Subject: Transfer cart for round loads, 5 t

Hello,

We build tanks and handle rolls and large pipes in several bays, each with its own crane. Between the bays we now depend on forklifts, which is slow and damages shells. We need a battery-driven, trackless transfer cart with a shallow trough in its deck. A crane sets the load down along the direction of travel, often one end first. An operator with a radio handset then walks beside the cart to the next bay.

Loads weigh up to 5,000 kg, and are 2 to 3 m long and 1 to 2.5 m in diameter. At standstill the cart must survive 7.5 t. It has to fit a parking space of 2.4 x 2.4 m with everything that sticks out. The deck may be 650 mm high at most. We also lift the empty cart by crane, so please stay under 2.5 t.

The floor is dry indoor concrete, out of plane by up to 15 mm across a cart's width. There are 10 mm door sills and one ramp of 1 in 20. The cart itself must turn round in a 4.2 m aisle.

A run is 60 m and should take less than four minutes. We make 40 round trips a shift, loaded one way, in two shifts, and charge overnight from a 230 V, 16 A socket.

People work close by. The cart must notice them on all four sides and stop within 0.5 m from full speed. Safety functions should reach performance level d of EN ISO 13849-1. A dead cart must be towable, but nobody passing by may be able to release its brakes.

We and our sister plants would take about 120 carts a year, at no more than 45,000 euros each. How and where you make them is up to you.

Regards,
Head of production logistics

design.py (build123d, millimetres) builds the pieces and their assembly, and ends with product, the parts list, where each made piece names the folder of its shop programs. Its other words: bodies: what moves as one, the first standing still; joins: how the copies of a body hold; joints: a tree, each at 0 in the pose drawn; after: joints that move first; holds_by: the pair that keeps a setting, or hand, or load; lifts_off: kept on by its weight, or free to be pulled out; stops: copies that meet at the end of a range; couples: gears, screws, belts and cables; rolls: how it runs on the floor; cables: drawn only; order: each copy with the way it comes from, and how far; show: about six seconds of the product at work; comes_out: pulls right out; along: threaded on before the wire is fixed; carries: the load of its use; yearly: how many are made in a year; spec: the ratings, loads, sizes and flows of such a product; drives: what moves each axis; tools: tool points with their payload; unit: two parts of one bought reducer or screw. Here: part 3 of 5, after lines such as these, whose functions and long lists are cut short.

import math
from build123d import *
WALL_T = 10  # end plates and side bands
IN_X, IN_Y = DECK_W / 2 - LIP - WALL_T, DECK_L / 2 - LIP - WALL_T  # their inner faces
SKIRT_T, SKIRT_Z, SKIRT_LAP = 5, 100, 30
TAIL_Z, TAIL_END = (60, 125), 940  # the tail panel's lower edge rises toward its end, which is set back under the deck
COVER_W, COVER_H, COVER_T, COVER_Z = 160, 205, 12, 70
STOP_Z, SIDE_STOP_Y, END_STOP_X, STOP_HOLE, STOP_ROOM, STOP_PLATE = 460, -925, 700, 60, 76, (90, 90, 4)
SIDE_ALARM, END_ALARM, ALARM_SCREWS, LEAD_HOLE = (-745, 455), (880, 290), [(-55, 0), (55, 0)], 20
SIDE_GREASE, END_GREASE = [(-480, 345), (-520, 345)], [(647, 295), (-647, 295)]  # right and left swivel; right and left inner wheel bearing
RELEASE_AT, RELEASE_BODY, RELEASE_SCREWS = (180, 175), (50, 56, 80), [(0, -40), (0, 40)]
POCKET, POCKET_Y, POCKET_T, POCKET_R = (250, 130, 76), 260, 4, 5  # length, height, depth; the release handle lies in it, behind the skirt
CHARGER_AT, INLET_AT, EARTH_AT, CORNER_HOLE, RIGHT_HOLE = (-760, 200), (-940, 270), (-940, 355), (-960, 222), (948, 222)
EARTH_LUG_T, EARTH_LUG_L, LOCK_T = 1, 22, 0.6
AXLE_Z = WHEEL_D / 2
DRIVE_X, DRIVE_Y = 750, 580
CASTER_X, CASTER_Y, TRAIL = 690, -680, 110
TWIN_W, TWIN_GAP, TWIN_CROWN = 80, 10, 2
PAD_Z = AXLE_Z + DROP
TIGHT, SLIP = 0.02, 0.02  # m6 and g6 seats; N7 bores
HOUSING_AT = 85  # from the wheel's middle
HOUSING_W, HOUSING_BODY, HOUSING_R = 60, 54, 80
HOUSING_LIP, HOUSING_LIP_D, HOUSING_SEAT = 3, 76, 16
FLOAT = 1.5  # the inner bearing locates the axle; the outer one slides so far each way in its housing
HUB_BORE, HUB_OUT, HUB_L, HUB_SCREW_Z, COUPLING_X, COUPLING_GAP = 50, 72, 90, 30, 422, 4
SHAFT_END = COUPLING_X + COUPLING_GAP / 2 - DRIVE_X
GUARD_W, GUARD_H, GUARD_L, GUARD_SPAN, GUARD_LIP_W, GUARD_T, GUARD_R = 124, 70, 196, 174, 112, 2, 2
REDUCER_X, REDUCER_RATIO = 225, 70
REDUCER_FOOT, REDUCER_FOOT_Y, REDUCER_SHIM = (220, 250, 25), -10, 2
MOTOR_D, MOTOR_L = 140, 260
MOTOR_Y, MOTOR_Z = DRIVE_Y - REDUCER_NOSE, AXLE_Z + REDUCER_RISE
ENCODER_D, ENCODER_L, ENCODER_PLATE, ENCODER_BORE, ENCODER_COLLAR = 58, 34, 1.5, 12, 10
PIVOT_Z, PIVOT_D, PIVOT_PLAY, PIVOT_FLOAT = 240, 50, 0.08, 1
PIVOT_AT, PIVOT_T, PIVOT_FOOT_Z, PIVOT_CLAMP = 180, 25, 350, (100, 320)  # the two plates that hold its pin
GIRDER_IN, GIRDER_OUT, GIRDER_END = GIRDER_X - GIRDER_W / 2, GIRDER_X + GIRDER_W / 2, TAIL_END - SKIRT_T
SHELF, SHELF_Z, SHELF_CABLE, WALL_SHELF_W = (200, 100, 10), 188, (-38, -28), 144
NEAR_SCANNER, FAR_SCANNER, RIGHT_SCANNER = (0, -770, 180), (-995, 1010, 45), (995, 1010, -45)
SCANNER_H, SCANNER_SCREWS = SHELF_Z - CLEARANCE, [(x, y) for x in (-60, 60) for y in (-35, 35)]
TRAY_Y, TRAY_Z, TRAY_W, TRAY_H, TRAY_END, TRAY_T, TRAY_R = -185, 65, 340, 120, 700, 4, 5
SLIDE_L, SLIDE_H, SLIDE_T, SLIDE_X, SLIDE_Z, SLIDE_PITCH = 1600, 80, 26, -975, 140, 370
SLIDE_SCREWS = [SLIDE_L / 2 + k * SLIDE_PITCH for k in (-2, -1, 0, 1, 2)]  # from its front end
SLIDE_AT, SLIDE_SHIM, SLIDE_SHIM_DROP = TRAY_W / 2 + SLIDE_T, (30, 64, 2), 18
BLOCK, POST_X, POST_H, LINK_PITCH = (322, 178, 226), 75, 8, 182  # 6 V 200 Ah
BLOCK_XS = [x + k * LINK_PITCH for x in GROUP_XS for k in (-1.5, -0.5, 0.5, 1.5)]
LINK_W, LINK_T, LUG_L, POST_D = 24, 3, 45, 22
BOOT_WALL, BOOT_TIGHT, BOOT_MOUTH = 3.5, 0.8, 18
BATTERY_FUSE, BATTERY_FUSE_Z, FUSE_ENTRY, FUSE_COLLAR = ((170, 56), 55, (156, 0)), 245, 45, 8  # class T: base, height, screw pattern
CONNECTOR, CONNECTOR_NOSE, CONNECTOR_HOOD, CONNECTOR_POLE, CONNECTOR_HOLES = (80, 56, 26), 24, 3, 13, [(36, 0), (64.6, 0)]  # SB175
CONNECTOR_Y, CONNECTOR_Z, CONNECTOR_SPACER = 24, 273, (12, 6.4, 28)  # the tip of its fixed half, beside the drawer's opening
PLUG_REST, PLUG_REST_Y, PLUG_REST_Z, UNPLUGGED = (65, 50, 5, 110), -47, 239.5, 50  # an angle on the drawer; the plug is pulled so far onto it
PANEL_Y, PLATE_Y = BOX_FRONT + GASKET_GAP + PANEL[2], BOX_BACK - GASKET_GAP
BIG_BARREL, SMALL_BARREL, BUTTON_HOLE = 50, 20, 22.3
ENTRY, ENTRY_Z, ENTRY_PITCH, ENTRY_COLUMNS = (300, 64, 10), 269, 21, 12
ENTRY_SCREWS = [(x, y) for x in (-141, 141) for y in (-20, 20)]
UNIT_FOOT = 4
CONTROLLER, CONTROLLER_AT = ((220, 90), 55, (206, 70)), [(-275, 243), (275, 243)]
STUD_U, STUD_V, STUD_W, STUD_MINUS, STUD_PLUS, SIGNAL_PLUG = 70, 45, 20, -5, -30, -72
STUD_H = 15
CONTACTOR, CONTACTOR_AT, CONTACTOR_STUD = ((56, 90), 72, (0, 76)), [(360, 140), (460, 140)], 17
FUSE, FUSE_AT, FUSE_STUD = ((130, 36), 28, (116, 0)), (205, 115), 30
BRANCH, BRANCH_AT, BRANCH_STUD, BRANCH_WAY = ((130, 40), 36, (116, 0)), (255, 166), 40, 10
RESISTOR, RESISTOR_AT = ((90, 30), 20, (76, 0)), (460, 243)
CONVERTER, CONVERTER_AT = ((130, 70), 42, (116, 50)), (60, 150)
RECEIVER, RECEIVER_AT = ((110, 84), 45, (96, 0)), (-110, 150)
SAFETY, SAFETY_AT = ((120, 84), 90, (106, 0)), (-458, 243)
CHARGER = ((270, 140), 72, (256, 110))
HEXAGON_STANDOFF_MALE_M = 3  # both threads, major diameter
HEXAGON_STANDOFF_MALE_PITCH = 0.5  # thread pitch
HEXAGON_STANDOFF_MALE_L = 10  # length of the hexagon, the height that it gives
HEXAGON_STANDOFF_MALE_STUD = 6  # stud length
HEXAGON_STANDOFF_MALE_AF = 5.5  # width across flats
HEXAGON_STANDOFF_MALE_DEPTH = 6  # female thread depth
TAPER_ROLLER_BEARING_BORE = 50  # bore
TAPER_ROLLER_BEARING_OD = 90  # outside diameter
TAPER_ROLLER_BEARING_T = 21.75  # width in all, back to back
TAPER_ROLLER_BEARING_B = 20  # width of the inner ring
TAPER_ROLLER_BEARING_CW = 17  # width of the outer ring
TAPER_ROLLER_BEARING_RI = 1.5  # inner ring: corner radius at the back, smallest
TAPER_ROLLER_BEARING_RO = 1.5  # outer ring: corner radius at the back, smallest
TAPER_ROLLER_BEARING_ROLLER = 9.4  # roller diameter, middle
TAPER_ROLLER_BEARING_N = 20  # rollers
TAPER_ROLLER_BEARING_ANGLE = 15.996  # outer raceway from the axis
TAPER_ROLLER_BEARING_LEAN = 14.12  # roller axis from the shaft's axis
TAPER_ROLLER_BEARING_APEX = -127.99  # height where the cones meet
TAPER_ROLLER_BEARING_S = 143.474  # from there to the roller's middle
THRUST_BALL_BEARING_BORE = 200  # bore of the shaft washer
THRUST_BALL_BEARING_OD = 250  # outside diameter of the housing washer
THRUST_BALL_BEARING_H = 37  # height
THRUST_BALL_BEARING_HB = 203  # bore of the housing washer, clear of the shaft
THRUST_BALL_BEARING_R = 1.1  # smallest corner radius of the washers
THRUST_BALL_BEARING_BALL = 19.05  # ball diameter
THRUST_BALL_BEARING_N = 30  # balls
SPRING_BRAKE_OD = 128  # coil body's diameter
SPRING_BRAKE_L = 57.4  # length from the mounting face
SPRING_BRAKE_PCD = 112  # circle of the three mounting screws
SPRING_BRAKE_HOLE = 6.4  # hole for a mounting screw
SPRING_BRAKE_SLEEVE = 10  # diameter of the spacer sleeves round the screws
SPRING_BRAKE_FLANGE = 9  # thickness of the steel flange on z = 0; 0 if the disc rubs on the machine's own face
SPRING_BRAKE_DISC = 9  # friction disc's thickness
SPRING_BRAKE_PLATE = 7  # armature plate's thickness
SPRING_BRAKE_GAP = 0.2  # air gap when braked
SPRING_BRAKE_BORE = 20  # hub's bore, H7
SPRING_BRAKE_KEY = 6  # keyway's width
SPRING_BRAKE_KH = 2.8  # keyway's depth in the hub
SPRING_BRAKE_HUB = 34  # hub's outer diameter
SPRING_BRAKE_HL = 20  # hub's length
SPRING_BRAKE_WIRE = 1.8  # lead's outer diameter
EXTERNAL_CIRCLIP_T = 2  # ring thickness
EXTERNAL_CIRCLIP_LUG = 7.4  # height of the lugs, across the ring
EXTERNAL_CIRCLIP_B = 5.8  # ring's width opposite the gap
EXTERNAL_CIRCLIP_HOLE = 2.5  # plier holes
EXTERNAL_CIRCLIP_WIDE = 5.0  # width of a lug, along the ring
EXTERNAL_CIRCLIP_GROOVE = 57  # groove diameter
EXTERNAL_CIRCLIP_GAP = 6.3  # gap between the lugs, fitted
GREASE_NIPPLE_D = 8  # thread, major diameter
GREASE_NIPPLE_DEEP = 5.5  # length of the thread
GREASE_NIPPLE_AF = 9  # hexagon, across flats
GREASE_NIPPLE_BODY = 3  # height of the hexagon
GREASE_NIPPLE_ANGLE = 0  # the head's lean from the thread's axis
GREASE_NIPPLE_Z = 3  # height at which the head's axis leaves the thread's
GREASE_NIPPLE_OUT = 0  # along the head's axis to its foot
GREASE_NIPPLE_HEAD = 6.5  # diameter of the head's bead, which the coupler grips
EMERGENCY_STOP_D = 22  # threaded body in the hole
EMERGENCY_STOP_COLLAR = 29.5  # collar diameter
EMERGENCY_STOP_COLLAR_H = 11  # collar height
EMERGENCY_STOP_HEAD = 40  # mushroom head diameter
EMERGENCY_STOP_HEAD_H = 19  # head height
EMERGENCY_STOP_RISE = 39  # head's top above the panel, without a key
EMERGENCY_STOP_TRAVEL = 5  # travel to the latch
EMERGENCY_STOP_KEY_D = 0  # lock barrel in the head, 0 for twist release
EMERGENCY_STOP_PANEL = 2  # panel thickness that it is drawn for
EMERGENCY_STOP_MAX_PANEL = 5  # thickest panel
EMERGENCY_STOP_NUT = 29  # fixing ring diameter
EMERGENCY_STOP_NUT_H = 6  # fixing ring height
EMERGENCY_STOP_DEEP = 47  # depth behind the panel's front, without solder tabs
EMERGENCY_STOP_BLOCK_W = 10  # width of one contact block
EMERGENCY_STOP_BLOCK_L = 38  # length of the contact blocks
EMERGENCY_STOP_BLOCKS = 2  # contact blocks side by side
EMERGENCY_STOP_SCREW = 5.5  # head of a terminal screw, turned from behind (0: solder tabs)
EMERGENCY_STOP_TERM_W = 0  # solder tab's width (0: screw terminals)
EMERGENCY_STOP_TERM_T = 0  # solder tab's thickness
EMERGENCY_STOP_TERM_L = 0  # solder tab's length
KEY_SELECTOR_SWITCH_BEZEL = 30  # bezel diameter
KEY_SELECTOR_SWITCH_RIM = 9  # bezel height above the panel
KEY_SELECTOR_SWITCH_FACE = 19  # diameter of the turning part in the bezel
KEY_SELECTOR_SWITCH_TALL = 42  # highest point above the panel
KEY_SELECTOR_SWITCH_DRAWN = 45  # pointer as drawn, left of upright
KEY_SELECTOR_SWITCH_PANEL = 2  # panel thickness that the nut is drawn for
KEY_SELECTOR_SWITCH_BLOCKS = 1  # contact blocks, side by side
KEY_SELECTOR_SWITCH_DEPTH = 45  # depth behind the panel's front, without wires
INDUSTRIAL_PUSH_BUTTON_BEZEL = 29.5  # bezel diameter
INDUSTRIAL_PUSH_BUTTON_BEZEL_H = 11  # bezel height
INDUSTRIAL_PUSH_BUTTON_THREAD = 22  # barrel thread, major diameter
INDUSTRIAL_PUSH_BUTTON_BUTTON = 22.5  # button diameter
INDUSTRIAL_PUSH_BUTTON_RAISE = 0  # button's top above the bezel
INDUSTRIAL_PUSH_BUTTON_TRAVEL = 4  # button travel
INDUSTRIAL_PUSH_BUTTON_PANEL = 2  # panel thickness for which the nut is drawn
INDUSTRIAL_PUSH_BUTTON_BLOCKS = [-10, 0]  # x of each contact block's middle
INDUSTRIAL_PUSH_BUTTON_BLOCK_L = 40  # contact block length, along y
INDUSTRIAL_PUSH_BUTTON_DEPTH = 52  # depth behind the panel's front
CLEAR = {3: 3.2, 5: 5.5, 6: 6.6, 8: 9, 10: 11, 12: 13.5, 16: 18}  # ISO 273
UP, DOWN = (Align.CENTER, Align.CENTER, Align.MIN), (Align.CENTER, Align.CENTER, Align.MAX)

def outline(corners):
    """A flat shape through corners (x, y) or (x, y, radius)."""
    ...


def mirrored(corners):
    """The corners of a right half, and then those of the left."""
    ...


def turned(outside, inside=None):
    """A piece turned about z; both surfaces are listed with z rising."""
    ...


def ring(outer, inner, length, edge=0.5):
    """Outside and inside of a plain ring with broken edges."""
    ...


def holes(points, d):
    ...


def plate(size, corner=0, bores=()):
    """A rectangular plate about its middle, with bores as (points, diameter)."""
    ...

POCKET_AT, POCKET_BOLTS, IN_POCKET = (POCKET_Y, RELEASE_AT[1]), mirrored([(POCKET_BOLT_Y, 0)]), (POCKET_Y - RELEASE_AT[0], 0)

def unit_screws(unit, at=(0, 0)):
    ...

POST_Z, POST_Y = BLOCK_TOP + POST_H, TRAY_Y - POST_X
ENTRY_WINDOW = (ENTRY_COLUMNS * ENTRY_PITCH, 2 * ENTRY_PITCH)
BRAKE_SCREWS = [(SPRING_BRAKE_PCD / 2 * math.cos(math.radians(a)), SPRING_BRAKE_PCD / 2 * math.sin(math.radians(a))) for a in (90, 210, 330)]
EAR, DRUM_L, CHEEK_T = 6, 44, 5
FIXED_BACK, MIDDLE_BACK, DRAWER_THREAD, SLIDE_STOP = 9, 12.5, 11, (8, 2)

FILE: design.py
FIRST_STOP, SECOND_STOP = (14, FIXED_BACK), (-14, MIDDLE_BACK)
DRAWER_RAIL = [(23.9, MIDDLE_BACK + 0.1), (23.9, 15), (19.9, 15), (19.9, SLIDE_T)]


def slide_rail(section, threads=None, peg=None, groove=None):
    """threads: from and to which z its holes are tapped. The peg under a rail runs in the groove of the next, whose ends are the stops; both are given as (y, z)."""
    d, deep = SLIDE_STOP
    rear = SLIDE_L - 2 * d
    with BuildPart() as rail:
        with BuildSketch(Plane.YZ):
            add(outline(mirrored(section)))
        extrude(amount=SLIDE_L, dir=(1, 0, 0))
        if threads:
            with Locations(*[(x, 0, threads[0]) for x in SLIDE_SCREWS]):
                Cylinder(4, threads[1] - threads[0], align=UP, mode=Mode.SUBTRACT)
        if peg:
            with Locations((rear, peg[0], peg[1] + 0.1)):
                Cylinder(d / 2, deep, align=DOWN)
        if groove:
            with BuildSketch(Plane.XY.offset(groove[1])):
                with Locations((rear - SLIDE_L / 4, groove[0])):
                    SlotCenterToCenter(SLIDE_L / 2, d + 0.04)
            extrude(amount=-deep, mode=Mode.SUBTRACT)
    return rail.part


ENCODER_HUB, ENCODER_PLUG, ENCODER_SCREW_Z = 24, 16, ENCODER_L + ENCODER_COLLAR / 2


def make_encoder_body():
    """z = 0 on the brake's back; its spring plate lies under the brake's screws; the plug is at -y."""
    with BuildPart() as body:
        Cylinder(SPRING_BRAKE_OD / 2 - 1, ENCODER_PLATE, align=UP)
        Cylinder(ENCODER_D / 2, ENCODER_L, align=UP)
        with Locations(Location((0, 0, ENCODER_L / 2 + 2), (90, 0, 0))):
            Cylinder(7, ENCODER_D / 2 + ENCODER_PLUG, align=UP)
        Hole(ENCODER_HUB / 2 + 0.025)
        holes(BRAKE_SCREWS, SPRING_BRAKE_HOLE)
    return body.part


def make_encoder_hub():
    with BuildPart() as hub:
        add(turned(*ring(ENCODER_HUB, ENCODER_BORE + SLIP, ENCODER_L + ENCODER_COLLAR)))
        with Locations(Location((0, 0, ENCODER_SCREW_Z), (0, -90, 0))):
            Cylinder(2, ENCODER_HUB, align=UP, mode=Mode.SUBTRACT)  # M4 for the set screw
    return hub.part


# ================================================================ bought electrical parts
POST_THREAD = 16


def make_battery_block():
    with BuildPart() as block:
        add(plate((BLOCK[0] - 4, BLOCK[1] - 4, BLOCK[2] - 24), 6))
        with Locations((0, 0, BLOCK[2] - 24)):
            add(plate((*BLOCK[:2], 24), 8))  # lid
        with Locations((-POST_X, 0, BLOCK[2]), (POST_X, 0, BLOCK[2])):
            Cylinder(POST_D / 2, POST_H, align=UP)
        with Locations((-POST_X, 0, BLOCK[2] + POST_H), (POST_X, 0, BLOCK[2] + POST_H)):
            Cylinder(4, POST_THREAD, align=DOWN, mode=Mode.SUBTRACT)
    return block.part

def boot(centres, width, high, mouth=0):
    """A soft cap that grips a link so wide; its origin is on top of the first post. One with a mouth, through which a lug leaves at +x, snaps round that post."""
    low = 1 - POST_H
    with BuildPart() as cap:
        with BuildSketch(Plane.XY.offset(low)):
            with Locations((centres / 2, 0)):
                SlotCenterToCenter(centres, width + 2 * BOOT_WALL)
        extrude(amount=high + BOOT_WALL - low)
        fillet(cap.faces().sort_by(Axis.Z)[-1].edges(), 2)
        with BuildSketch(Plane.XY.offset(low)):
            if mouth:
                Circle((width - BOOT_TIGHT) / 2)
                Rectangle(centres + width, mouth, align=(Align.MIN, Align.CENTER))
            else:
                with Locations((centres / 2, 0)):
                    SlotCenterToCenter(centres, width - BOOT_TIGHT)
        extrude(amount=high - low, mode=Mode.SUBTRACT)
    return cap.part


def make_battery_connector():
    """Both halves are alike: at x = 0 the tongue of each lies in the hood of the other, and sprung contacts hold them together."""
    length, width, height = CONNECTOR
    tongue = CONNECTOR_NOSE, width - 2 * CONNECTOR_HOOD, height / 2 - CONNECTOR_HOOD
    with BuildPart() as half:
        with Locations((length / 2, 0)):
            add(plate(CONNECTOR, 3))
        Box(CONNECTOR_NOSE, width, height / 2, align=(Align.MIN, Align.CENTER, Align.MIN), mode=Mode.SUBTRACT)
        with Locations((0, 0, height / 2)):
            Box(*tongue, align=(Align.MIN, Align.CENTER, Align.MAX))
            Box(*tongue, align=(Align.MIN, Align.CENTER, Align.MIN), mode=Mode.SUBTRACT)
        holes(CONNECTOR_HOLES, CLEAR[6])
    return half.part


def make_battery_plug():
    """The half with the handle, which faces the hand hole."""
    length, width, height = CONNECTOR
    with BuildPart() as plug:
        add(make_battery_connector())
        with Locations((length - 20, 0, height)):
            add(plate((60, 24, 14), 4))
        with Locations((length + 10, 0, height + 22)):
            Cylinder(10, width - 4, rotation=(90, 0, 0))
    return plug.part


def cable_lug(screw, t, barrel, length):
    """The barrel points to +y."""
    with BuildPart() as lug:
        with BuildSketch():
            with Locations((0, length / 4)):
                SlotCenterToCenter(length / 2, 2.2 * screw, rotation=90)
        extrude(amount=t)
        with Locations(Location((0, length, barrel / 2), (90, 0, 0))):
            Cylinder(barrel / 2 - 0.2, length / 2, align=UP)
        Hole(screw / 2 + 0.2)
    return lug.part


def unit(sizes, fins=0):
    """A housing on a base plate, whose ears take the screws."""
    (length, width), height, (dx, dy) = sizes
    body = (length - 28, width) if dx > dy else (length, width - 28)
    with BuildPart() as housing:
        add(plate((*body, height), 4))
        chamfer(housing.faces().sort_by(Axis.Z)[-1].edges(), 2)
        add(plate((length, width, UNIT_FOOT), 4, [(unit_screws(sizes), CLEAR[5])]))
        if fins:
            with Locations((0, 0, height)):
                with GridLocations(0, 10, 1, fins):
                    Box(body[0] - 70, 5, 16, mode=Mode.SUBTRACT)
    return housing.part


def terminals(points, z):
    """Studs with their nuts and the cables' ring lugs under them."""
    with Locations(*[(x, y, z) for x, y in points]):
        Cylinder(9, 5, align=UP)
        Cylinder(6, STUD_H, align=UP)


def sockets(points, z, size=(16, 24)):
    with Locations(*[(x, y, z) for x, y in points]):
        Box(*size, STUD_H, align=UP)


def make_motor_controller():
    with BuildPart() as controller:
        add(unit(CONTROLLER))
        terminals([(x, 0) for x in (STUD_U, STUD_V, STUD_W, STUD_MINUS, STUD_PLUS)], CONTROLLER[1])
        sockets([(SIGNAL_PLUG, 0)], CONTROLLER[1], (18, 70))
    return controller.part


def make_contactor():
    with BuildPart() as contactor:
        add(unit(CONTACTOR))
        terminals([(0, -CONTACTOR_STUD), (0, CONTACTOR_STUD)], CONTACTOR[1])
        sockets([(-18, 0)], CONTACTOR[1], (10, 12))
    return contactor.part


def make_fuse_holder():
    with BuildPart() as holder:
        add(unit(FUSE))
        terminals([(-FUSE_STUD, 0), (FUSE_STUD, 0)], FUSE[1])
        with Locations((0, 0, FUSE[1])):
            Box(2 * FUSE_STUD - 22, 22, 9, align=UP)  # the fuse
    return holder.part


def make_branch_fuses():
    with BuildPart() as block:
        add(unit(BRANCH))
        terminals([(BRANCH_STUD, 0)], BRANCH[1])
        sockets([(-BRANCH_STUD, -BRANCH_WAY), (-BRANCH_STUD, BRANCH_WAY)], BRANCH[1], (12, 12))
        with Locations((0, -BRANCH_WAY, BRANCH[1]), (0, BRANCH_WAY, BRANCH[1])):
            Box(52, 15, 8, align=UP)  # the fuses' carriers
    return block.part


def make_battery_fuse():
    """Fuse and studs lie under its cover; each lead enters by a collar."""
    with BuildPart() as block:
        add(unit(BATTERY_FUSE))
        with Locations((-FUSE_ENTRY, 0, BATTERY_FUSE[1]), (FUSE_ENTRY, 0, BATTERY_FUSE[1])):
            Cylinder(10, FUSE_COLLAR, align=UP)
    return block.part


CONVERTER_PLUG, CHARGER_PLUG, RECEIVER_PLUG, SAFETY_PLUG, RESISTOR_TAG = 36, 108, 26, 28, 20


def make_converter():
    with BuildPart() as converter:
        add(unit(CONVERTER))
        sockets([(-CONVERTER_PLUG, 0), (CONVERTER_PLUG, 0)], CONVERTER[1], (16, 40))
    return converter.part


def make_safety_controller():
    with BuildPart() as controller:
        add(unit(SAFETY))
        sockets([(0, z) for z in (-SAFETY_PLUG, 0, SAFETY_PLUG)], SAFETY[1], (76, 16))  # the scanners' row lies between those of the board and the encoders
    return controller.part


def make_precharge_resistor():
    with BuildPart() as resistor:
        add(unit(RESISTOR))
        sockets([(-RESISTOR_TAG, 0), (RESISTOR_TAG, 0)], RESISTOR[1], (8, 8))
    return resistor.part


def make_charger():
    with BuildPart() as charger:
        add(unit(CHARGER, 12))
        sockets([(-CHARGER_PLUG, 0), (CHARGER_PLUG, 0)], CHARGER[1], (18, 70))
    return charger.part


def make_receiver():
    with BuildPart() as receiver:
        add(unit(RECEIVER))
        sockets([(-RECEIVER_PLUG, 0), (RECEIVER_PLUG, 0)], RECEIVER[1], (16, 64))
    return receiver.part


def make_scanner():
    """z = 0 on the shelf; its window lies 56 to 94 above the floor, wholly below the end skirts."""
    with BuildPart() as scanner:
        add(plate((100, 96, SCANNER_H - 44), 14))
        add(plate((140, 96, EAR), 14, [(SCANNER_SCREWS, CLEAR[6])]))
        with Locations((0, 0, SCANNER_H - 44)):
            add(turned([(64, 0), (80, 38), (82, 38), (82, 44, 3)]))
    return scanner.part


def make_alarm():
    with BuildPart() as alarm:
        add(turned([(86, 0), (86, 22), (76, 22), (72, 58, 10)]))
        add(plate((130, 40, EAR), 15, [(ALARM_SCREWS, CLEAR[6])]))
    return alarm.part


BIG_DEEP, SMALL_DEEP, ISOLATOR_STUD = 50, 24, 14


def panel_unit(barrel, deep, collar, high):
    """z = 0 is the panel's face; the threaded barrel passes it toward -z."""
    return turned([(barrel, -deep, 1), (barrel, 0), (collar, 0), (collar, high, 1.5)])


def make_isolator():
    with BuildPart() as isolator:
        add(panel_unit(BIG_BARREL, BIG_DEEP, 66, 10))
        with Locations((0, 0, 10)):
            add(plate((14, 58, 22), 5))  # handle
        with Locations((-ISOLATOR_STUD, 0, -BIG_DEEP), (ISOLATOR_STUD, 0, -BIG_DEEP)):
            Cylinder(6, STUD_H, align=DOWN)
    return isolator.part


def make_charge_display():
    with BuildPart() as display:
        add(panel_unit(BIG_BARREL, BIG_DEEP, 58, 6))
        with Locations((0, 0, 6)):
            Box(36, 18, 2, mode=Mode.SUBTRACT)
    return display.part


def make_charging_inlet():
    with BuildPart() as inlet:
        add(panel_unit(BIG_BARREL, BIG_DEEP, 62, 6))
        with Locations((0, 0, 6)):
            add(turned([(52, 0), (52, 20, 3)]))  # screw cap
    return inlet.part


def make_pendant_socket():
    return panel_unit(SMALL_BARREL, SMALL_DEEP, 28, 14)


def make_aerial():
    with BuildPart() as aerial:
        add(panel_unit(SMALL_BARREL, SMALL_DEEP, 28, 6))
        with Locations((0, 0, 6)):
            add(turned([(22, 0), (16, 30, 3)]))
    return aerial.part


def make_entry_plate():
    """A frame in two halves, which are closed round the grommets of the finished leads; they are drawn as one"""
    with BuildPart() as frame:
        add(plate(ENTRY, 8, [(ENTRY_SCREWS, CLEAR[5])]))
        Box(*ENTRY_WINDOW, ENTRY[2], align=UP, mode=Mode.SUBTRACT)
    return frame.part


def entry_grommet(d):
    """Slit, to be laid round a lead of diameter d."""
    with BuildPart() as grommet:
        Box(ENTRY_PITCH, ENTRY_PITCH, ENTRY[2], align=UP)
        Hole(d / 2)
        Box(ENTRY_PITCH, 0.1, ENTRY[2], align=(Align.MIN, Align.CENTER, Align.MIN), mode=Mode.SUBTRACT)
    return grommet.part


def round_grommet(d, wall):
    """For a hole of diameter d; z = 0 is the wall's face."""
    rim, bore, lip = 1.2 * d, 0.8 * d, 2.2
    return turned([(rim, -wall - lip, 0.8), (rim, -wall), (d, -wall), (d, 0), (rim, 0), (rim, lip, 0.8)], [(bore, -wall - lip, -0.5), (bore, lip, -0.5)])


# ================================================================ fasteners
def hexagon(flats, height):
    with BuildPart() as head:
        with BuildSketch():
            RegularPolygon(flats / 2, 6, major_radius=False)
        extrude(amount=height)
        Cone(0.475 * flats + 1.732 * height, 0.475 * flats, height, align=UP, mode=Mode.INTERSECT)
    return head.part


def shank(d, length):
    return turned([(d, -length, min(0.6, 0.12 * d)), (d, 0)])


FLANGE_HEAD = {8: (13, 8.1, 18, 1.2), 10: (15, 9.2, 22.3, 1.5), 12: (16, 11.5, 26.6, 1.8), 16: (21, 14.4, 35, 2.4)}  # DIN 6921: flats, height, flange, its edge


def flange_bolt(d, length):
    flats, height, flange, edge = FLANGE_HEAD[d]
    with BuildPart() as bolt:
        add(hexagon(flats, height))
        add(turned([(flange, 0), (flange, edge), (flats, edge + 0.22 * (flange - flats))]))
        add(shank(d, length))
    return bolt.part


def socket_screw(d, length, head, key):
    """head: the ISO 4762 or ISO 7380 head's turned outline."""
    with BuildPart() as screw:
        add(turned(head))
        add(shank(d, length))
        with BuildSketch(Plane.XY.offset(head[-1][1])):
            RegularPolygon(key / 2, 6, major_radius=False)
        extrude(amount=-0.55 * head[-1][1], mode=Mode.SUBTRACT)
    return screw.part


def cap_screw(d, length):
    head, key = {3: (5.5, 2.5), 5: (8.5, 4), 6: (10, 5), 8: (13, 6), 10: (16, 8), 12: (18, 10), 16: (24, 14)}[d]
    return socket_screw(d, length, [(head, 0), (head, d, 0.08 * d)], key)


def button_screw(d, length):
    head, height, key = {5: (9.5, 2.75, 3), 6: (10.5, 3.3, 4), 8: (14, 4.4, 5)}[d]
    return socket_screw(d, length, [(head, 0), (head, 0.15 * height), (0.82 * head, 0.6 * height), (0.48 * head, height)], key)


def set_screw(d, length, key):
    with BuildPart() as screw:
        add(turned([(d, -length, 0.15 * d), (d, 0, 0.08 * d)]))
        with BuildSketch():
            RegularPolygon(key / 2, 6, major_radius=False)
        extrude(amount=-key, mode=Mode.SUBTRACT)
    return screw.part


def dowel(d, length):
    return turned([(d, 0, 0.1 * d), (d, length, 0.1 * d)])


def make_lock_washer():
    with BuildPart() as washer:
        with BuildSketch():
            Circle(5)
            Circle(5.3 / 2, mode=Mode.SUBTRACT)
            with PolarLocations(5, 8):
                Rectangle(2.4, 1.4, mode=Mode.SUBTRACT)
        extrude(amount=LOCK_T)
    return washer.part


def nut(d, flats, height):
    with BuildPart() as piece:
        add(hexagon(flats, height))
        Hole(d / 2)
    return piece.part


def lock_nut(d):
    """ISO 7040, with its nylon insert."""
    flats, height = {6: (10, 5.2), 10: (16, 8.4)}[d]
    with BuildPart() as piece:
        add(hexagon(flats, height))
        add(turned([(0.94 * flats, height), (0.8 * flats, height + 0.3 * d)]))
        Hole(d / 2)
    return piece.part


def washer(outside, bore, t):
    return turned([(outside, 0), (outside, t)], [(bore, 0), (bore, t)])


# ================================================================ catalogue units
def make_hexagon_standoff_male_standoff():
    up, down = (Align.CENTER, Align.CENTER, Align.MIN), (Align.CENTER, Align.CENTER, Align.MAX)
    with BuildPart() as standoff:
        Cylinder(0.59 * HEXAGON_STANDOFF_MALE_AF, HEXAGON_STANDOFF_MALE_L, align=up)
        chamfer(standoff.edges().filter_by(GeomType.CIRCLE), 0.08 * HEXAGON_STANDOFF_MALE_AF)  # turned ends, which cut the hexagon's corners
        with BuildSketch():
            RegularPolygon(HEXAGON_STANDOFF_MALE_AF / 2, 6, major_radius=False, rotation=30)
        extrude(amount=HEXAGON_STANDOFF_MALE_L, mode=Mode.INTERSECT)
        with Locations((0, 0, HEXAGON_STANDOFF_MALE_L)):
            Cylinder(HEXAGON_STANDOFF_MALE_M / 2, HEXAGON_STANDOFF_MALE_DEPTH, align=down, mode=Mode.SUBTRACT)  # female thread, at its major diameter
        Cylinder(HEXAGON_STANDOFF_MALE_M / 2 - 0.65 * HEXAGON_STANDOFF_MALE_PITCH, 1.5 * HEXAGON_STANDOFF_MALE_PITCH, align=down)  # undercut
        with Locations((0, 0, -1.5 * HEXAGON_STANDOFF_MALE_PITCH)):
            Cylinder(HEXAGON_STANDOFF_MALE_M / 2, HEXAGON_STANDOFF_MALE_STUD - 1.5 * HEXAGON_STANDOFF_MALE_PITCH, align=down)  # stud
        chamfer(standoff.edges().group_by(Axis.Z)[0], 0.6 * HEXAGON_STANDOFF_MALE_PITCH)
    return standoff.part


def make_taper_roller_bearing_outer_ring():
    slope = math.tan(math.radians(TAPER_ROLLER_BEARING_ANGLE))
    with BuildPart() as ring:
        Cylinder(TAPER_ROLLER_BEARING_OD / 2, TAPER_ROLLER_BEARING_CW, align=(Align.CENTER, Align.CENTER, Align.MIN))
        fillet(ring.edges().filter_by(GeomType.CIRCLE).sort_by(Axis.Z)[0], TAPER_ROLLER_BEARING_RO)
        Cone(0.04 - TAPER_ROLLER_BEARING_APEX * slope, 0.04 + (TAPER_ROLLER_BEARING_CW - TAPER_ROLLER_BEARING_APEX) * slope, TAPER_ROLLER_BEARING_CW, align=(Align.CENTER, Align.CENTER, Align.MIN), mode=Mode.SUBTRACT)
    return ring.part


def make_taper_roller_bearing_inner_ring():
    half = math.radians(TAPER_ROLLER_BEARING_ANGLE - TAPER_ROLLER_BEARING_LEAN)  # the roller's own taper
    slope = math.tan(math.radians(TAPER_ROLLER_BEARING_LEAN) - half)
    long = 0.68 * TAPER_ROLLER_BEARING_B
    low, high = TAPER_ROLLER_BEARING_T - 0.87 * TAPER_ROLLER_BEARING_B, TAPER_ROLLER_BEARING_T - 0.19 * TAPER_ROLLER_BEARING_B  # the raceway lies between two ribs
    r_low, r_high = (low - TAPER_ROLLER_BEARING_APEX) * slope + 0.05, (high - TAPER_ROLLER_BEARING_APEX) * slope + 0.05
    cage = (TAPER_ROLLER_BEARING_BORE + TAPER_ROLLER_BEARING_OD) / 4 + 0.2 * TAPER_ROLLER_BEARING_ROLLER
    flare = 0.41 * TAPER_ROLLER_BEARING_B * math.tan(math.radians(TAPER_ROLLER_BEARING_LEAN))
    with BuildPart() as ring:
        with Locations((0, 0, (low + high) / 2)):
            Cone(cage - flare, cage + flare, 0.82 * TAPER_ROLLER_BEARING_B)
            Cone(cage - flare - 0.12 * TAPER_ROLLER_BEARING_ROLLER, cage + flare - 0.12 * TAPER_ROLLER_BEARING_ROLLER, 0.82 * TAPER_ROLLER_BEARING_B, mode=Mode.SUBTRACT)
        with Locations(*[Rot(0, 0, 360 * k / TAPER_ROLLER_BEARING_N) * Pos(0, 0, TAPER_ROLLER_BEARING_APEX) * Rot(0, TAPER_ROLLER_BEARING_LEAN, 0) * Pos(0, 0, TAPER_ROLLER_BEARING_S) for k in range(TAPER_ROLLER_BEARING_N)]):
            Cone((TAPER_ROLLER_BEARING_S - long / 2) * math.tan(half), (TAPER_ROLLER_BEARING_S + long / 2) * math.tan(half), long)
        with BuildSketch(Plane.XZ):
            Polygon((TAPER_ROLLER_BEARING_BORE / 2, TAPER_ROLLER_BEARING_T - TAPER_ROLLER_BEARING_B), (r_low + 0.12 * TAPER_ROLLER_BEARING_ROLLER, TAPER_ROLLER_BEARING_T - TAPER_ROLLER_BEARING_B), (r_low + 0.12 * TAPER_ROLLER_BEARING_ROLLER, low), (r_low, low), (r_high, high),
                    (r_high + 0.35 * TAPER_ROLLER_BEARING_ROLLER, high), (r_high + 0.35 * TAPER_ROLLER_BEARING_ROLLER, TAPER_ROLLER_BEARING_T), (TAPER_ROLLER_BEARING_BORE / 2, TAPER_ROLLER_BEARING_T), align=None)
        revolve(axis=Axis.Z)
        fillet(ring.edges().filter_by(GeomType.CIRCLE).group_by(Axis.Z)[-1].sort_by(SortBy.RADIUS)[0], TAPER_ROLLER_BEARING_RI)
    return ring.part


def thrust_ball_bearing_helper(bore, outside):
    with BuildPart() as washer:
        Cylinder(outside / 2, (THRUST_BALL_BEARING_H - 0.55 * THRUST_BALL_BEARING_BALL) / 2, align=(Align.CENTER, Align.CENTER, Align.MIN))
        Cylinder(bore / 2, THRUST_BALL_BEARING_H, mode=Mode.SUBTRACT)
        fillet(washer.edges().filter_by(GeomType.CIRCLE).group_by(Axis.Z)[0], THRUST_BALL_BEARING_R)
        with Locations((0, 0, THRUST_BALL_BEARING_H / 2 + 0.02 * THRUST_BALL_BEARING_BALL - 0.02)):
            Torus((THRUST_BALL_BEARING_BORE + THRUST_BALL_BEARING_OD) / 4, 0.52 * THRUST_BALL_BEARING_BALL, mode=Mode.SUBTRACT)  # the groove that the balls run in
    return washer.part


def make_thrust_ball_bearing_housing_washer():
    return thrust_ball_bearing_helper(THRUST_BALL_BEARING_HB, THRUST_BALL_BEARING_OD)


def make_thrust_ball_bearing_balls():
    with BuildPart() as balls:
        Cylinder((THRUST_BALL_BEARING_BORE + THRUST_BALL_BEARING_OD) / 4 + 0.58 * THRUST_BALL_BEARING_BALL, 0.35 * THRUST_BALL_BEARING_BALL)  # the cage
        Cylinder((THRUST_BALL_BEARING_BORE + THRUST_BALL_BEARING_OD) / 4 - 0.58 * THRUST_BALL_BEARING_BALL, THRUST_BALL_BEARING_H, mode=Mode.SUBTRACT)
        with PolarLocations((THRUST_BALL_BEARING_BORE + THRUST_BALL_BEARING_OD) / 4, THRUST_BALL_BEARING_N):
            Sphere(THRUST_BALL_BEARING_BALL / 2)
    return Pos(0, 0, THRUST_BALL_BEARING_H / 2) * balls.part


def make_thrust_ball_bearing_shaft_washer():
    return Location((0, 0, THRUST_BALL_BEARING_H), (180, 0, 0)) * thrust_ball_bearing_helper(THRUST_BALL_BEARING_BORE, THRUST_BALL_BEARING_OD - 0.2)


def spring_brake_helper(d, low, high):
    """Upright round bars where the three screws pass."""
    with BuildPart() as bars:
        with Locations(*[(SPRING_BRAKE_PCD / 2 * math.cos(math.radians(a)), SPRING_BRAKE_PCD / 2 * math.sin(math.radians(a)), (low + high) / 2) for a in (90, 210, 330)]):
            Cylinder(d / 2, high - low)
    return bars.part


def make_spring_brake_body():
    low = SPRING_BRAKE_FLANGE + SPRING_BRAKE_DISC + SPRING_BRAKE_PLATE + SPRING_BRAKE_GAP
    with BuildPart() as body:
        with Locations((0, 0, (low + SPRING_BRAKE_L) / 2)):
            Cylinder(SPRING_BRAKE_OD / 2, SPRING_BRAKE_L - low)
        chamfer(body.edges().group_by(Axis.Z)[-1], 0.01 * SPRING_BRAKE_OD)
        with Locations((0, 0, SPRING_BRAKE_L)):
            Cylinder(SPRING_BRAKE_PCD * 0.36, 1.6, mode=Mode.SUBTRACT)  # shallow recess on the back
        add(spring_brake_helper(SPRING_BRAKE_SLEEVE, 0, low + 1))
        if SPRING_BRAKE_FLANGE:
            with Locations((0, 0, SPRING_BRAKE_FLANGE / 2)):
                Cylinder(SPRING_BRAKE_OD / 2, SPRING_BRAKE_FLANGE)
        with Locations((0, 0, SPRING_BRAKE_L / 2)):
            Cylinder(SPRING_BRAKE_HUB / 2 + 0.5, SPRING_BRAKE_L, mode=Mode.SUBTRACT)
        add(spring_brake_helper(SPRING_BRAKE_HOLE, 0, SPRING_BRAKE_L), mode=Mode.SUBTRACT)
        with Locations((0, -SPRING_BRAKE_OD / 2, low + 0.3 * (SPRING_BRAKE_L - low))):
            Box(2 * SPRING_BRAKE_WIRE + 1, 6, SPRING_BRAKE_WIRE + 1, mode=Mode.SUBTRACT)  # where the leads come out
    return body.part


def make_spring_brake_plate():
    low = SPRING_BRAKE_FLANGE + SPRING_BRAKE_DISC
    with BuildPart() as plate:
        with Locations((0, 0, low + SPRING_BRAKE_PLATE / 2)):
            Cylinder(SPRING_BRAKE_OD / 2 - 0.5, SPRING_BRAKE_PLATE)
            Cylinder(SPRING_BRAKE_HUB / 2 + 0.5, SPRING_BRAKE_PLATE, mode=Mode.SUBTRACT)
        add(spring_brake_helper(SPRING_BRAKE_SLEEVE + 0.4, low, low + SPRING_BRAKE_PLATE), mode=Mode.SUBTRACT)  # it slides on the sleeves
    return plate.part


def make_spring_brake_rotor():
    with BuildPart() as rotor:
        with Locations((0, 0, SPRING_BRAKE_FLANGE + SPRING_BRAKE_DISC / 2)):
            Cylinder((SPRING_BRAKE_PCD - SPRING_BRAKE_SLEEVE) / 2 - 1, SPRING_BRAKE_DISC)
        with Locations((0, 0, SPRING_BRAKE_FLANGE + SPRING_BRAKE_HL / 2)):
            Cylinder(SPRING_BRAKE_HUB / 2, SPRING_BRAKE_HL)
            Cylinder(SPRING_BRAKE_BORE / 2, SPRING_BRAKE_HL, mode=Mode.SUBTRACT)
            Box(SPRING_BRAKE_KEY, SPRING_BRAKE_BORE / 2 + SPRING_BRAKE_KH, SPRING_BRAKE_HL, align=(Align.CENTER, Align.MIN, Align.CENTER), mode=Mode.SUBTRACT)
    return rotor.part


def make_spring_brake_leads():
    low = SPRING_BRAKE_FLANGE + SPRING_BRAKE_DISC + SPRING_BRAKE_PLATE + SPRING_BRAKE_GAP
    with BuildPart() as leads:  # the first 15 mm of about 300
        with Locations(*[Location((x, -SPRING_BRAKE_OD / 2 - 6, low + 0.3 * (SPRING_BRAKE_L - low)), (90, 0, 0)) for x in (-0.55 * SPRING_BRAKE_WIRE, 0.55 * SPRING_BRAKE_WIRE)]):
            Cylinder(SPRING_BRAKE_WIRE / 2, 17.5)
    return leads.part


def make_external_circlip_ring():
    inner = EXTERNAL_CIRCLIP_GROOVE / 2  # it sits on the groove's floor
    across = EXTERNAL_CIRCLIP_GAP / 2 + EXTERNAL_CIRCLIP_WIDE / 2  # from the middle to a plier hole
    with BuildPart() as ring:
        with BuildSketch() as flat:
            with Locations((0, 0.2 * EXTERNAL_CIRCLIP_B)):
                Circle(inner + 0.8 * EXTERNAL_CIRCLIP_B)  # off centre: the ring thins towards its lugs
            with Locations((-across, -0.6 * inner), (across, -0.6 * inner)):
                Rectangle(EXTERNAL_CIRCLIP_WIDE, inner + EXTERNAL_CIRCLIP_LUG, align=(Align.CENTER, Align.MAX))
            Circle(inner + EXTERNAL_CIRCLIP_LUG, mode=Mode.INTERSECT)
            Circle(inner, mode=Mode.SUBTRACT)
            Rectangle(EXTERNAL_CIRCLIP_GAP, inner + 2 * EXTERNAL_CIRCLIP_LUG, align=(Align.CENTER, Align.MAX), mode=Mode.SUBTRACT)
            fillet(flat.vertices(), 0.15 * EXTERNAL_CIRCLIP_B)
            down = math.sqrt((inner + EXTERNAL_CIRCLIP_LUG - EXTERNAL_CIRCLIP_HOLE) ** 2 - across**2)
            with Locations((-across, -down), (across, -down)):
                Circle(EXTERNAL_CIRCLIP_HOLE / 2, mode=Mode.SUBTRACT)  # for the pliers
        extrude(amount=EXTERNAL_CIRCLIP_T)
    return ring.part


def make_grease_nipple_nipple():
    lean = math.radians(GREASE_NIPPLE_ANGLE)
    along = (math.sin(lean), 0, math.cos(lean))
    with BuildPart() as nipple:
        Cylinder(GREASE_NIPPLE_D / 2, GREASE_NIPPLE_DEEP, align=(Align.CENTER, Align.CENTER, Align.MAX))
        chamfer(nipple.edges().group_by(Axis.Z)[0], 0.6)
        with BuildSketch():
            RegularPolygon(GREASE_NIPPLE_AF / 2, 6, major_radius=False, rotation=30)  # a flat faces +x
        extrude(amount=GREASE_NIPPLE_BODY)
        with BuildSketch(Plane(origin=(0, 0, GREASE_NIPPLE_Z), x_dir=(along[2], 0, -along[0]), z_dir=(0, -1, 0))):  # half the head
            f = GREASE_NIPPLE_OUT
            Polygon((0, 0), (3, 0), (3, f), (2.45, f + 1.4), (2.45, f + 2.8), (GREASE_NIPPLE_HEAD / 2, f + 3.8), (GREASE_NIPPLE_HEAD / 2, f + 4.9), (1.6, f + 7.5), (0, f + 7.5), align=None)
        revolve(axis=Axis((0, 0, GREASE_NIPPLE_Z), along))
        with Locations(Plane(origin=(0, 0, GREASE_NIPPLE_Z), x_dir=(along[2], 0, -along[0]), z_dir=along).offset(GREASE_NIPPLE_OUT + 7.5)):
            Cylinder(1, 1, mode=Mode.SUBTRACT)
            with Locations((0, 0, -0.9)):
                Sphere(0.9)  # the ball that closes it
        with Locations((0, 0, -GREASE_NIPPLE_DEEP)):
            Cylinder(1.25, GREASE_NIPPLE_DEEP + GREASE_NIPPLE_Z, align=(Align.CENTER, Align.CENTER, Align.MIN), mode=Mode.SUBTRACT)
    return nipple.part


def make_emergency_stop_body():
    with BuildPart() as body:
        Cylinder(EMERGENCY_STOP_COLLAR / 2, EMERGENCY_STOP_COLLAR_H, align=(Align.CENTER, Align.CENTER, Align.MIN))
        fillet(body.edges().group_by(Axis.Z)[-1], 1.2)
        Cylinder(EMERGENCY_STOP_D / 2, EMERGENCY_STOP_MAX_PANEL + EMERGENCY_STOP_NUT_H + 2, rotation=(180, 0, 0), align=(Align.CENTER, Align.CENTER, Align.MIN))
        with Locations((0, 0, EMERGENCY_STOP_COLLAR_H)):
            Cylinder(0.41 * EMERGENCY_STOP_D + 0.15, 2 * EMERGENCY_STOP_TRAVEL + 2, mode=Mode.SUBTRACT)  # the head's stem slides here
    return body.part


def make_emergency_stop_head():
    with BuildPart() as head:
        with Locations((0, 0, EMERGENCY_STOP_RISE - EMERGENCY_STOP_HEAD_H / 2)):
            Cylinder(EMERGENCY_STOP_HEAD / 2, EMERGENCY_STOP_HEAD_H)
        fillet(head.edges().group_by(Axis.Z)[-1], 0.5 * EMERGENCY_STOP_HEAD_H)
        fillet(head.edges().group_by(Axis.Z)[0], 1.5)
        with Locations((0, 0, EMERGENCY_STOP_COLLAR_H - 0.8)):
            Cylinder(0.41 * EMERGENCY_STOP_D, EMERGENCY_STOP_RISE - EMERGENCY_STOP_COLLAR_H - 2, align=(Align.CENTER, Align.CENTER, Align.MIN))
        if EMERGENCY_STOP_KEY_D:
            with Locations((0, 0, EMERGENCY_STOP_RISE - 1)):
                Cylinder(EMERGENCY_STOP_KEY_D / 2, 5, align=(Align.CENTER, Align.CENTER, Align.MIN))
            with Locations((0, 0, EMERGENCY_STOP_RISE + 4)):
                Box(2, 0.55 * EMERGENCY_STOP_KEY_D, 6, mode=Mode.SUBTRACT)  # keyway
        else:
            with BuildSketch(Plane.XY.offset(EMERGENCY_STOP_RISE)):  # arrows that show the way to turn
                for a in (0, 120, 240):
                    SlotArc(CenterArc((0, 0), 0.19 * EMERGENCY_STOP_HEAD, a, 60), 0.035 * EMERGENCY_STOP_HEAD)
                    with Locations(Location((0.19 * EMERGENCY_STOP_HEAD * math.cos(math.radians(a)), 0.19 * EMERGENCY_STOP_HEAD * math.sin(math.radians(a)), 0), (0, 0, a + 30))):
                        RegularPolygon(0.07 * EMERGENCY_STOP_HEAD, 3)
            extrude(amount=-0.7, mode=Mode.SUBTRACT)
    return head.part


def make_emergency_stop_nut():
    with BuildPart() as nut:
        with Locations((0, 0, -EMERGENCY_STOP_PANEL - EMERGENCY_STOP_NUT_H / 2)):
            Cylinder(EMERGENCY_STOP_NUT / 2, EMERGENCY_STOP_NUT_H)
            with PolarLocations(EMERGENCY_STOP_NUT / 2, 12):
                Cylinder(0.05 * EMERGENCY_STOP_NUT, EMERGENCY_STOP_NUT_H, mode=Mode.SUBTRACT)
            Cylinder(EMERGENCY_STOP_D / 2, EMERGENCY_STOP_NUT_H, mode=Mode.SUBTRACT)
    return nut.part


def make_emergency_stop_contacts():
    top = -EMERGENCY_STOP_MAX_PANEL - EMERGENCY_STOP_NUT_H - 2
    with BuildPart() as contacts:
        with Locations((0, 0, top - 3)):
            Box(EMERGENCY_STOP_COLLAR, EMERGENCY_STOP_COLLAR, 6)  # coupling on the body's end
        fillet(contacts.edges().filter_by(Axis.Z), 2)
        with Locations((0, 0, (top - 6 - EMERGENCY_STOP_DEEP) / 2)):
            with GridLocations(EMERGENCY_STOP_BLOCK_W, 0, EMERGENCY_STOP_BLOCKS, 1):
                Box(EMERGENCY_STOP_BLOCK_W - 0.3, EMERGENCY_STOP_BLOCK_L, EMERGENCY_STOP_DEEP + top - 6)
        if EMERGENCY_STOP_SCREW:
            with GridLocations(EMERGENCY_STOP_BLOCK_W, EMERGENCY_STOP_BLOCK_L, EMERGENCY_STOP_BLOCKS, 2):
                with Locations((0, 0, 8 - EMERGENCY_STOP_DEEP)):
                    Box(4.5, 12, 4.5, mode=Mode.SUBTRACT)  # the wire goes in at the block's end
            with GridLocations(EMERGENCY_STOP_BLOCK_W, EMERGENCY_STOP_BLOCK_L - 10, EMERGENCY_STOP_BLOCKS, 2):
                with Locations((0, 0, -EMERGENCY_STOP_DEEP)):
                    Cylinder(EMERGENCY_STOP_SCREW / 2 + 0.5, 6, mode=Mode.SUBTRACT)
                with Locations((0, 0, 2.2 - EMERGENCY_STOP_DEEP)):
                    Cylinder(EMERGENCY_STOP_SCREW / 2, 2.4)  # terminal screw, sunk
                with Locations((0, 0, 1 - EMERGENCY_STOP_DEEP)):
                    Box(EMERGENCY_STOP_SCREW, 1, 1.6, mode=Mode.SUBTRACT)
        else:
            with Locations((0, 0, -EMERGENCY_STOP_DEEP - EMERGENCY_STOP_TERM_L / 2)):
                with GridLocations(EMERGENCY_STOP_BLOCK_W, EMERGENCY_STOP_BLOCK_L - 1.6 * EMERGENCY_STOP_TERM_W, EMERGENCY_STOP_BLOCKS, 2):
                    Box(EMERGENCY_STOP_TERM_W, EMERGENCY_STOP_TERM_T, EMERGENCY_STOP_TERM_L)
    return contacts.part


def make_key_selector_switch_head():
    with BuildPart() as head:
        with Locations((0, 0, KEY_SELECTOR_SWITCH_RIM / 2)):
            Cylinder(KEY_SELECTOR_SWITCH_BEZEL / 2, KEY_SELECTOR_SWITCH_RIM)
        chamfer(head.edges().group_by(Axis.Z)[-1], 1.5)
        with Locations((0, 0, -8)):
            Cylinder(11, 16)  # M22 barrel through the panel
        with Locations((0, 11.5, -0.4 * KEY_SELECTOR_SWITCH_PANEL)):
            Box(3, 2.4, 0.8 * KEY_SELECTOR_SWITCH_PANEL)  # lug that sits in the hole's notch
        with Locations((0, 0, KEY_SELECTOR_SWITCH_RIM / 2 + 1)):
            Cylinder(KEY_SELECTOR_SWITCH_FACE / 2 + 0.15, KEY_SELECTOR_SWITCH_RIM - 2, mode=Mode.SUBTRACT)  # pocket for the turning part
        with Locations((0, 0, -9)):
            Cylinder(8, 14, mode=Mode.SUBTRACT)
    return head.part


def make_key_selector_switch_nut():
    with BuildPart() as nut:
        with Locations((0, 0, -KEY_SELECTOR_SWITCH_PANEL - 2.5)):
            Cylinder(14.3, 5)
            Cylinder(11, 5, mode=Mode.SUBTRACT)
            with PolarLocations(14.6, 12):
                Cylinder(1.2, 5, mode=Mode.SUBTRACT)  # grips for the ring spanner
    return nut.part


def make_key_selector_switch_lock():
    with BuildPart() as lock:
        with Locations((0, 0, KEY_SELECTOR_SWITCH_RIM / 2 + 1.75)):
            Cylinder(KEY_SELECTOR_SWITCH_FACE / 2, KEY_SELECTOR_SWITCH_RIM - 0.5)
        chamfer(lock.edges().group_by(Axis.Z)[-1], 0.6)
        with Locations((0, 0, (KEY_SELECTOR_SWITCH_RIM + KEY_SELECTOR_SWITCH_TALL) / 2 - 6)):
            Box(2, 8, KEY_SELECTOR_SWITCH_TALL - KEY_SELECTOR_SWITCH_RIM - 12)  # the key's blade
        with BuildSketch(Plane.YZ):
            with Locations((0, KEY_SELECTOR_SWITCH_TALL - 10)):
                RectangleRounded(24, 20, 7)
            with Locations((0, KEY_SELECTOR_SWITCH_TALL - 5)):
                Circle(2.5, mode=Mode.SUBTRACT)  # for a key ring
        extrude(amount=1, both=True)
    return lock.part.rotate(Axis.Z, KEY_SELECTOR_SWITCH_DRAWN)

def make_key_selector_switch_contacts():
    deep = KEY_SELECTOR_SWITCH_DEPTH - 20
    with BuildPart() as block:
        with Locations((0, 0, -16)):
            Box(30, 34, 8)  # carrier, clamped on the barrel
        with Locations((0, 0, -14)):
            Cylinder(11.05, 4, mode=Mode.SUBTRACT)
        with Locations((0, 0, -20 - deep / 2)):
            with GridLocations(20, 1, KEY_SELECTOR_SWITCH_BLOCKS, 1):
                Box(9.8, 40, deep)
        with Locations((0, 0, -KEY_SELECTOR_SWITCH_DEPTH)):
            with GridLocations(20, 30, KEY_SELECTOR_SWITCH_BLOCKS, 2):
                Cylinder(3.3, 8, mode=Mode.SUBTRACT)
        with Locations((0, 0, -KEY_SELECTOR_SWITCH_DEPTH + 3)):
            with GridLocations(20, 30, KEY_SELECTOR_SWITCH_BLOCKS, 2):
                Cylinder(2.9, 2)  # terminal screws
                with Locations((0, 0, -1)):
                    Box(5, 0.8, 1.2, mode=Mode.SUBTRACT)
        with Locations((0, 0, -KEY_SELECTOR_SWITCH_DEPTH + 8)):
            with GridLocations(20, 40, KEY_SELECTOR_SWITCH_BLOCKS, 2):
                Box(5, 8, 4, mode=Mode.SUBTRACT)  # wire entries
    return block.part


def make_industrial_push_button_barrel():
    with BuildPart() as barrel:
        with Locations((0, 0, INDUSTRIAL_PUSH_BUTTON_BEZEL_H / 2)):
            Cylinder(INDUSTRIAL_PUSH_BUTTON_BEZEL / 2, INDUSTRIAL_PUSH_BUTTON_BEZEL_H)
        chamfer(barrel.edges().sort_by(Axis.Z)[-1], 2.2)
        with Locations((0, 0, -9)):
            Cylinder(INDUSTRIAL_PUSH_BUTTON_THREAD / 2, 18)
        with Locations((0, 0, 1)):
            Cylinder(INDUSTRIAL_PUSH_BUTTON_BUTTON / 2 + 0.15, 20, align=(Align.CENTER, Align.CENTER, Align.MIN), mode=Mode.SUBTRACT)
        with Locations((0, INDUSTRIAL_PUSH_BUTTON_THREAD / 2, -0.8)):
            Box(3, 2.4, 1.6)  # key for the notch in the panel
    return barrel.part


def make_industrial_push_button_button():
    with BuildPart() as button:
        with Locations((0, 0, 1.2 + INDUSTRIAL_PUSH_BUTTON_TRAVEL)):
            Cylinder(INDUSTRIAL_PUSH_BUTTON_BUTTON / 2, INDUSTRIAL_PUSH_BUTTON_BEZEL_H + INDUSTRIAL_PUSH_BUTTON_RAISE - 1.2 - INDUSTRIAL_PUSH_BUTTON_TRAVEL, align=(Align.CENTER, Align.CENTER, Align.MIN))
        fillet(button.edges().sort_by(Axis.Z)[-1], 0.8)
    return button.part


def make_industrial_push_button_nut():
    with BuildPart() as nut:
        with BuildSketch(Plane.XY.offset(-INDUSTRIAL_PUSH_BUTTON_PANEL)):
            Circle(14)
            with PolarLocations(14, 12):
                Circle(1, mode=Mode.SUBTRACT)  # grips for the ring spanner
            Circle(INDUSTRIAL_PUSH_BUTTON_THREAD / 2 + 0.05, mode=Mode.SUBTRACT)
        extrude(amount=-5)
    return nut.part


def make_industrial_push_button_blocks():
    with BuildPart() as blocks:
        with BuildSketch(Plane.XY.offset(-14)):
            RectangleRounded(30, INDUSTRIAL_PUSH_BUTTON_BLOCK_L, 2)  # collar that clips on the barrel
        extrude(amount=-10)
        with Locations((0, 0, -14)):
            Cylinder(INDUSTRIAL_PUSH_BUTTON_THREAD / 2 + 0.05, 8, mode=Mode.SUBTRACT)
        with Locations(*[(x, 0, -12 - INDUSTRIAL_PUSH_BUTTON_DEPTH / 2) for x in INDUSTRIAL_PUSH_BUTTON_BLOCKS]):
            Box(9.6, INDUSTRIAL_PUSH_BUTTON_BLOCK_L - 2, INDUSTRIAL_PUSH_BUTTON_DEPTH - 24)
        with Locations(*[(x, s * (INDUSTRIAL_PUSH_BUTTON_BLOCK_L / 2 - 6), -INDUSTRIAL_PUSH_BUTTON_DEPTH) for x in INDUSTRIAL_PUSH_BUTTON_BLOCKS for s in (-1, 1)]):
            Cylinder(3.3, 8, mode=Mode.SUBTRACT)  # terminal screws
        with Locations(*[(x, s * (INDUSTRIAL_PUSH_BUTTON_BLOCK_L / 2 - 6), -INDUSTRIAL_PUSH_BUTTON_DEPTH + 3) for x in INDUSTRIAL_PUSH_BUTTON_BLOCKS for s in (-1, 1)]):
            Cylinder(2.8, 2.4)
            Box(6, 0.8, 1.2, align=(Align.CENTER, Align.CENTER, Align.MAX), mode=Mode.SUBTRACT)
    return blocks.part


# ================================================================ places
SIDES = (1, -1)
DOWNWARD = (0, 0, -1)


def at(origin, z=(0, 0, 1), x=None):
    return Location(Plane(origin, x_dir=x or ((0, 0, 1) if z[0] else (1, 0, 0)), z_dir=z))


def across(y, t):
    """A plate of thickness t that stands across the cart, centred on y."""
    return at((0, y + t / 2, 0), (0, -1, 0))


def along(x, t, y=0, z=0):
    """A plate of thickness t that stands along the cart, centred on x."""
    return at((x - t / 2, y, z), (1, 0, 0), (0, 1, 0))


def face_down(x, y, z):
    return at((x, y, z), DOWNWARD, (-1, 0, 0))


def cover_at(s):
    return at((s * IN_X, DRIVE_Y, COVER_Z), (s, 0, 0), (0, s, 0))


def axle(s, u, way=1):
    """On the drive axle of side s, u outward from the wheel's middle."""
    return at((s * (DRIVE_X + u), DRIVE_Y, AXLE_Z), (s * way, 0, 0))


def keyed(key, d, z):
    return at((d / 2 - key[3], 0, z), (1, 0, 0))


def motor_at(s):
    return at((s * REDUCER_X, MOTOR_Y, MOTOR_Z), (0, 1, 0), (-1, 0, 0))


def brake_at(s):
    return motor_at(s) * Pos(0, 0, -MOTOR_L) * Rot(180, 0, 0)


def swivel(s, z):
    return Pos(s * CASTER_X, CASTER_Y, z)


def on_pivot(end, u):
    """On the rocker's axis, u from its middle toward the near (-1) or the far end."""
    return at((0, CASTER_Y + end * u, PIVOT_Z), (0, end, 0))


def caster_axle(s, u):
    return at((s * (CASTER_X + u), CASTER_Y + TRAIL, AXLE_Z), (s, 0, 0))


def guard_at(s, way):
    """The floor of a guard's upper (way 1) or lower half."""
    return at((s * COUPLING_X, DRIVE_Y, AXLE_Z + way * GUARD_H), (0, 0, -way), (0, s * way, 0))


def on_left(y, z, x=-IN_X):
    """On the outer face of the left skirt, or of what lies at x."""
    return at((x, y, z), (-1, 0, 0), (0, -1, 0))


def on_far(x, z, y=TAIL_END):
    """On the outer face of the far skirt, or of what lies at y."""
    return at((x, y, z), (0, 1, 0), (-1, 0, 0))


def on_panel(place):
    return on_far(-place[0], place[1], PANEL_Y)


def on_plate(place, above=0):
    return on_far(-place[0], place[1], PLATE_Y + above)


FLIP = Rot(180, 0, 0)
ENDS = (-1, 1)  # near, far
HOUSINGS = [axle(s, way * HOUSING_AT, way) for s in SIDES for way in (1, -1)]  # outer, inner on each side
ROLLERS = [place * Pos(0, 0, HOUSING_SEAT + shift) for place, shift in zip(HOUSINGS, 2 * (FLOAT, 0))]
CAPS = [place * Pos(0, 0, HOUSING_W) for place in HOUSINGS]
HUBS = [place for s in SIDES for place in (axle(s, SHAFT_END), axle(s, SHAFT_END - COUPLING_GAP, -1))]
REDUCER_FOOT_Z = PAD_Z - REDUCER_SHIM - REDUCER_FOOT[2]
TWIN_AT = (TWIN_W + TWIN_GAP) / 2
TWINS = [caster_axle(s, u) for s in SIDES for u in (TWIN_AT, -TWIN_AT)]  # outer, inner on each side
SLIDES = [at((SLIDE_X, TRAY_Y + end * SLIDE_AT, SLIDE_Z), (0, -end, 0)) for end in ENDS]
PIVOTS = [across(CASTER_Y + end * PIVOT_AT, PIVOT_T) for end in ENDS]
LINKS = [Pos(x, TRAY_Y + POST_X * (-1) ** k, POST_Z) for k, x in enumerate(BLOCK_XS[:-1])]  # the blocks stand plus to minus
BRIDGE = LINKS.pop(3)
PLUS_POST, MINUS_POST = (Pos(x, POST_Y, POST_Z) * Rot(0, 0, turn) for x, turn in ((BLOCK_XS[0], 180), (BLOCK_XS[-1], 225)))
BATTERY_BARREL = 15
FUSE_BLOCK = at((-IN_X, POST_Y, BATTERY_FUSE_Z), (1, 0, 0))
SOCKET = at((SKIRT_T + CONNECTOR_SPACER[2] - IN_X, CONNECTOR_Y, CONNECTOR_Z), (1, 0, 0), (0, 1, 0))
REST = at((PLUG_REST[0] - IN_X, PLUG_REST_Y, PLUG_REST_Z), (0, 1, 0), (-1, 0, 0))
SHELVES = [Pos(x, y, SHELF_Z) * Rot(0, 0, turn) for x, y, turn in (NEAR_SCANNER, FAR_SCANNER, RIGHT_SCANNER)]
SCANNERS = [place * FLIP for place in SHELVES]
ALARMS = [on_left(*SIDE_ALARM, -IN_X - WALL_T), on_far(*END_ALARM)]
STOPS = [on_left(SIDE_STOP_Y, STOP_Z), *[on_far(s * END_STOP_X, STOP_Z, IN_Y) for s in SIDES]]
POCKET_BACK = on_left(*POCKET_AT, SKIRT_T + POCKET[2] - IN_X)
RELEASE = POCKET_BACK * Pos(*IN_POCKET, POCKET_T)
THROUGH = [(place * Pos(*screw), wall) for place, screws, wall in ((ALARMS[0], ALARM_SCREWS, WALL_T), (ALARMS[1], ALARM_SCREWS, SKIRT_T), (RELEASE, RELEASE_SCREWS, POCKET_T)) for screw in screws]
BULKHEADS = [*[on_left(*place) for place in SIDE_GREASE], *[on_far(*place) for place in END_GREASE]]
CHARGER_PLACE, EARTH = (on_far(*place, GIRDER_END) * FLIP for place in (CHARGER_AT, EARTH_AT))
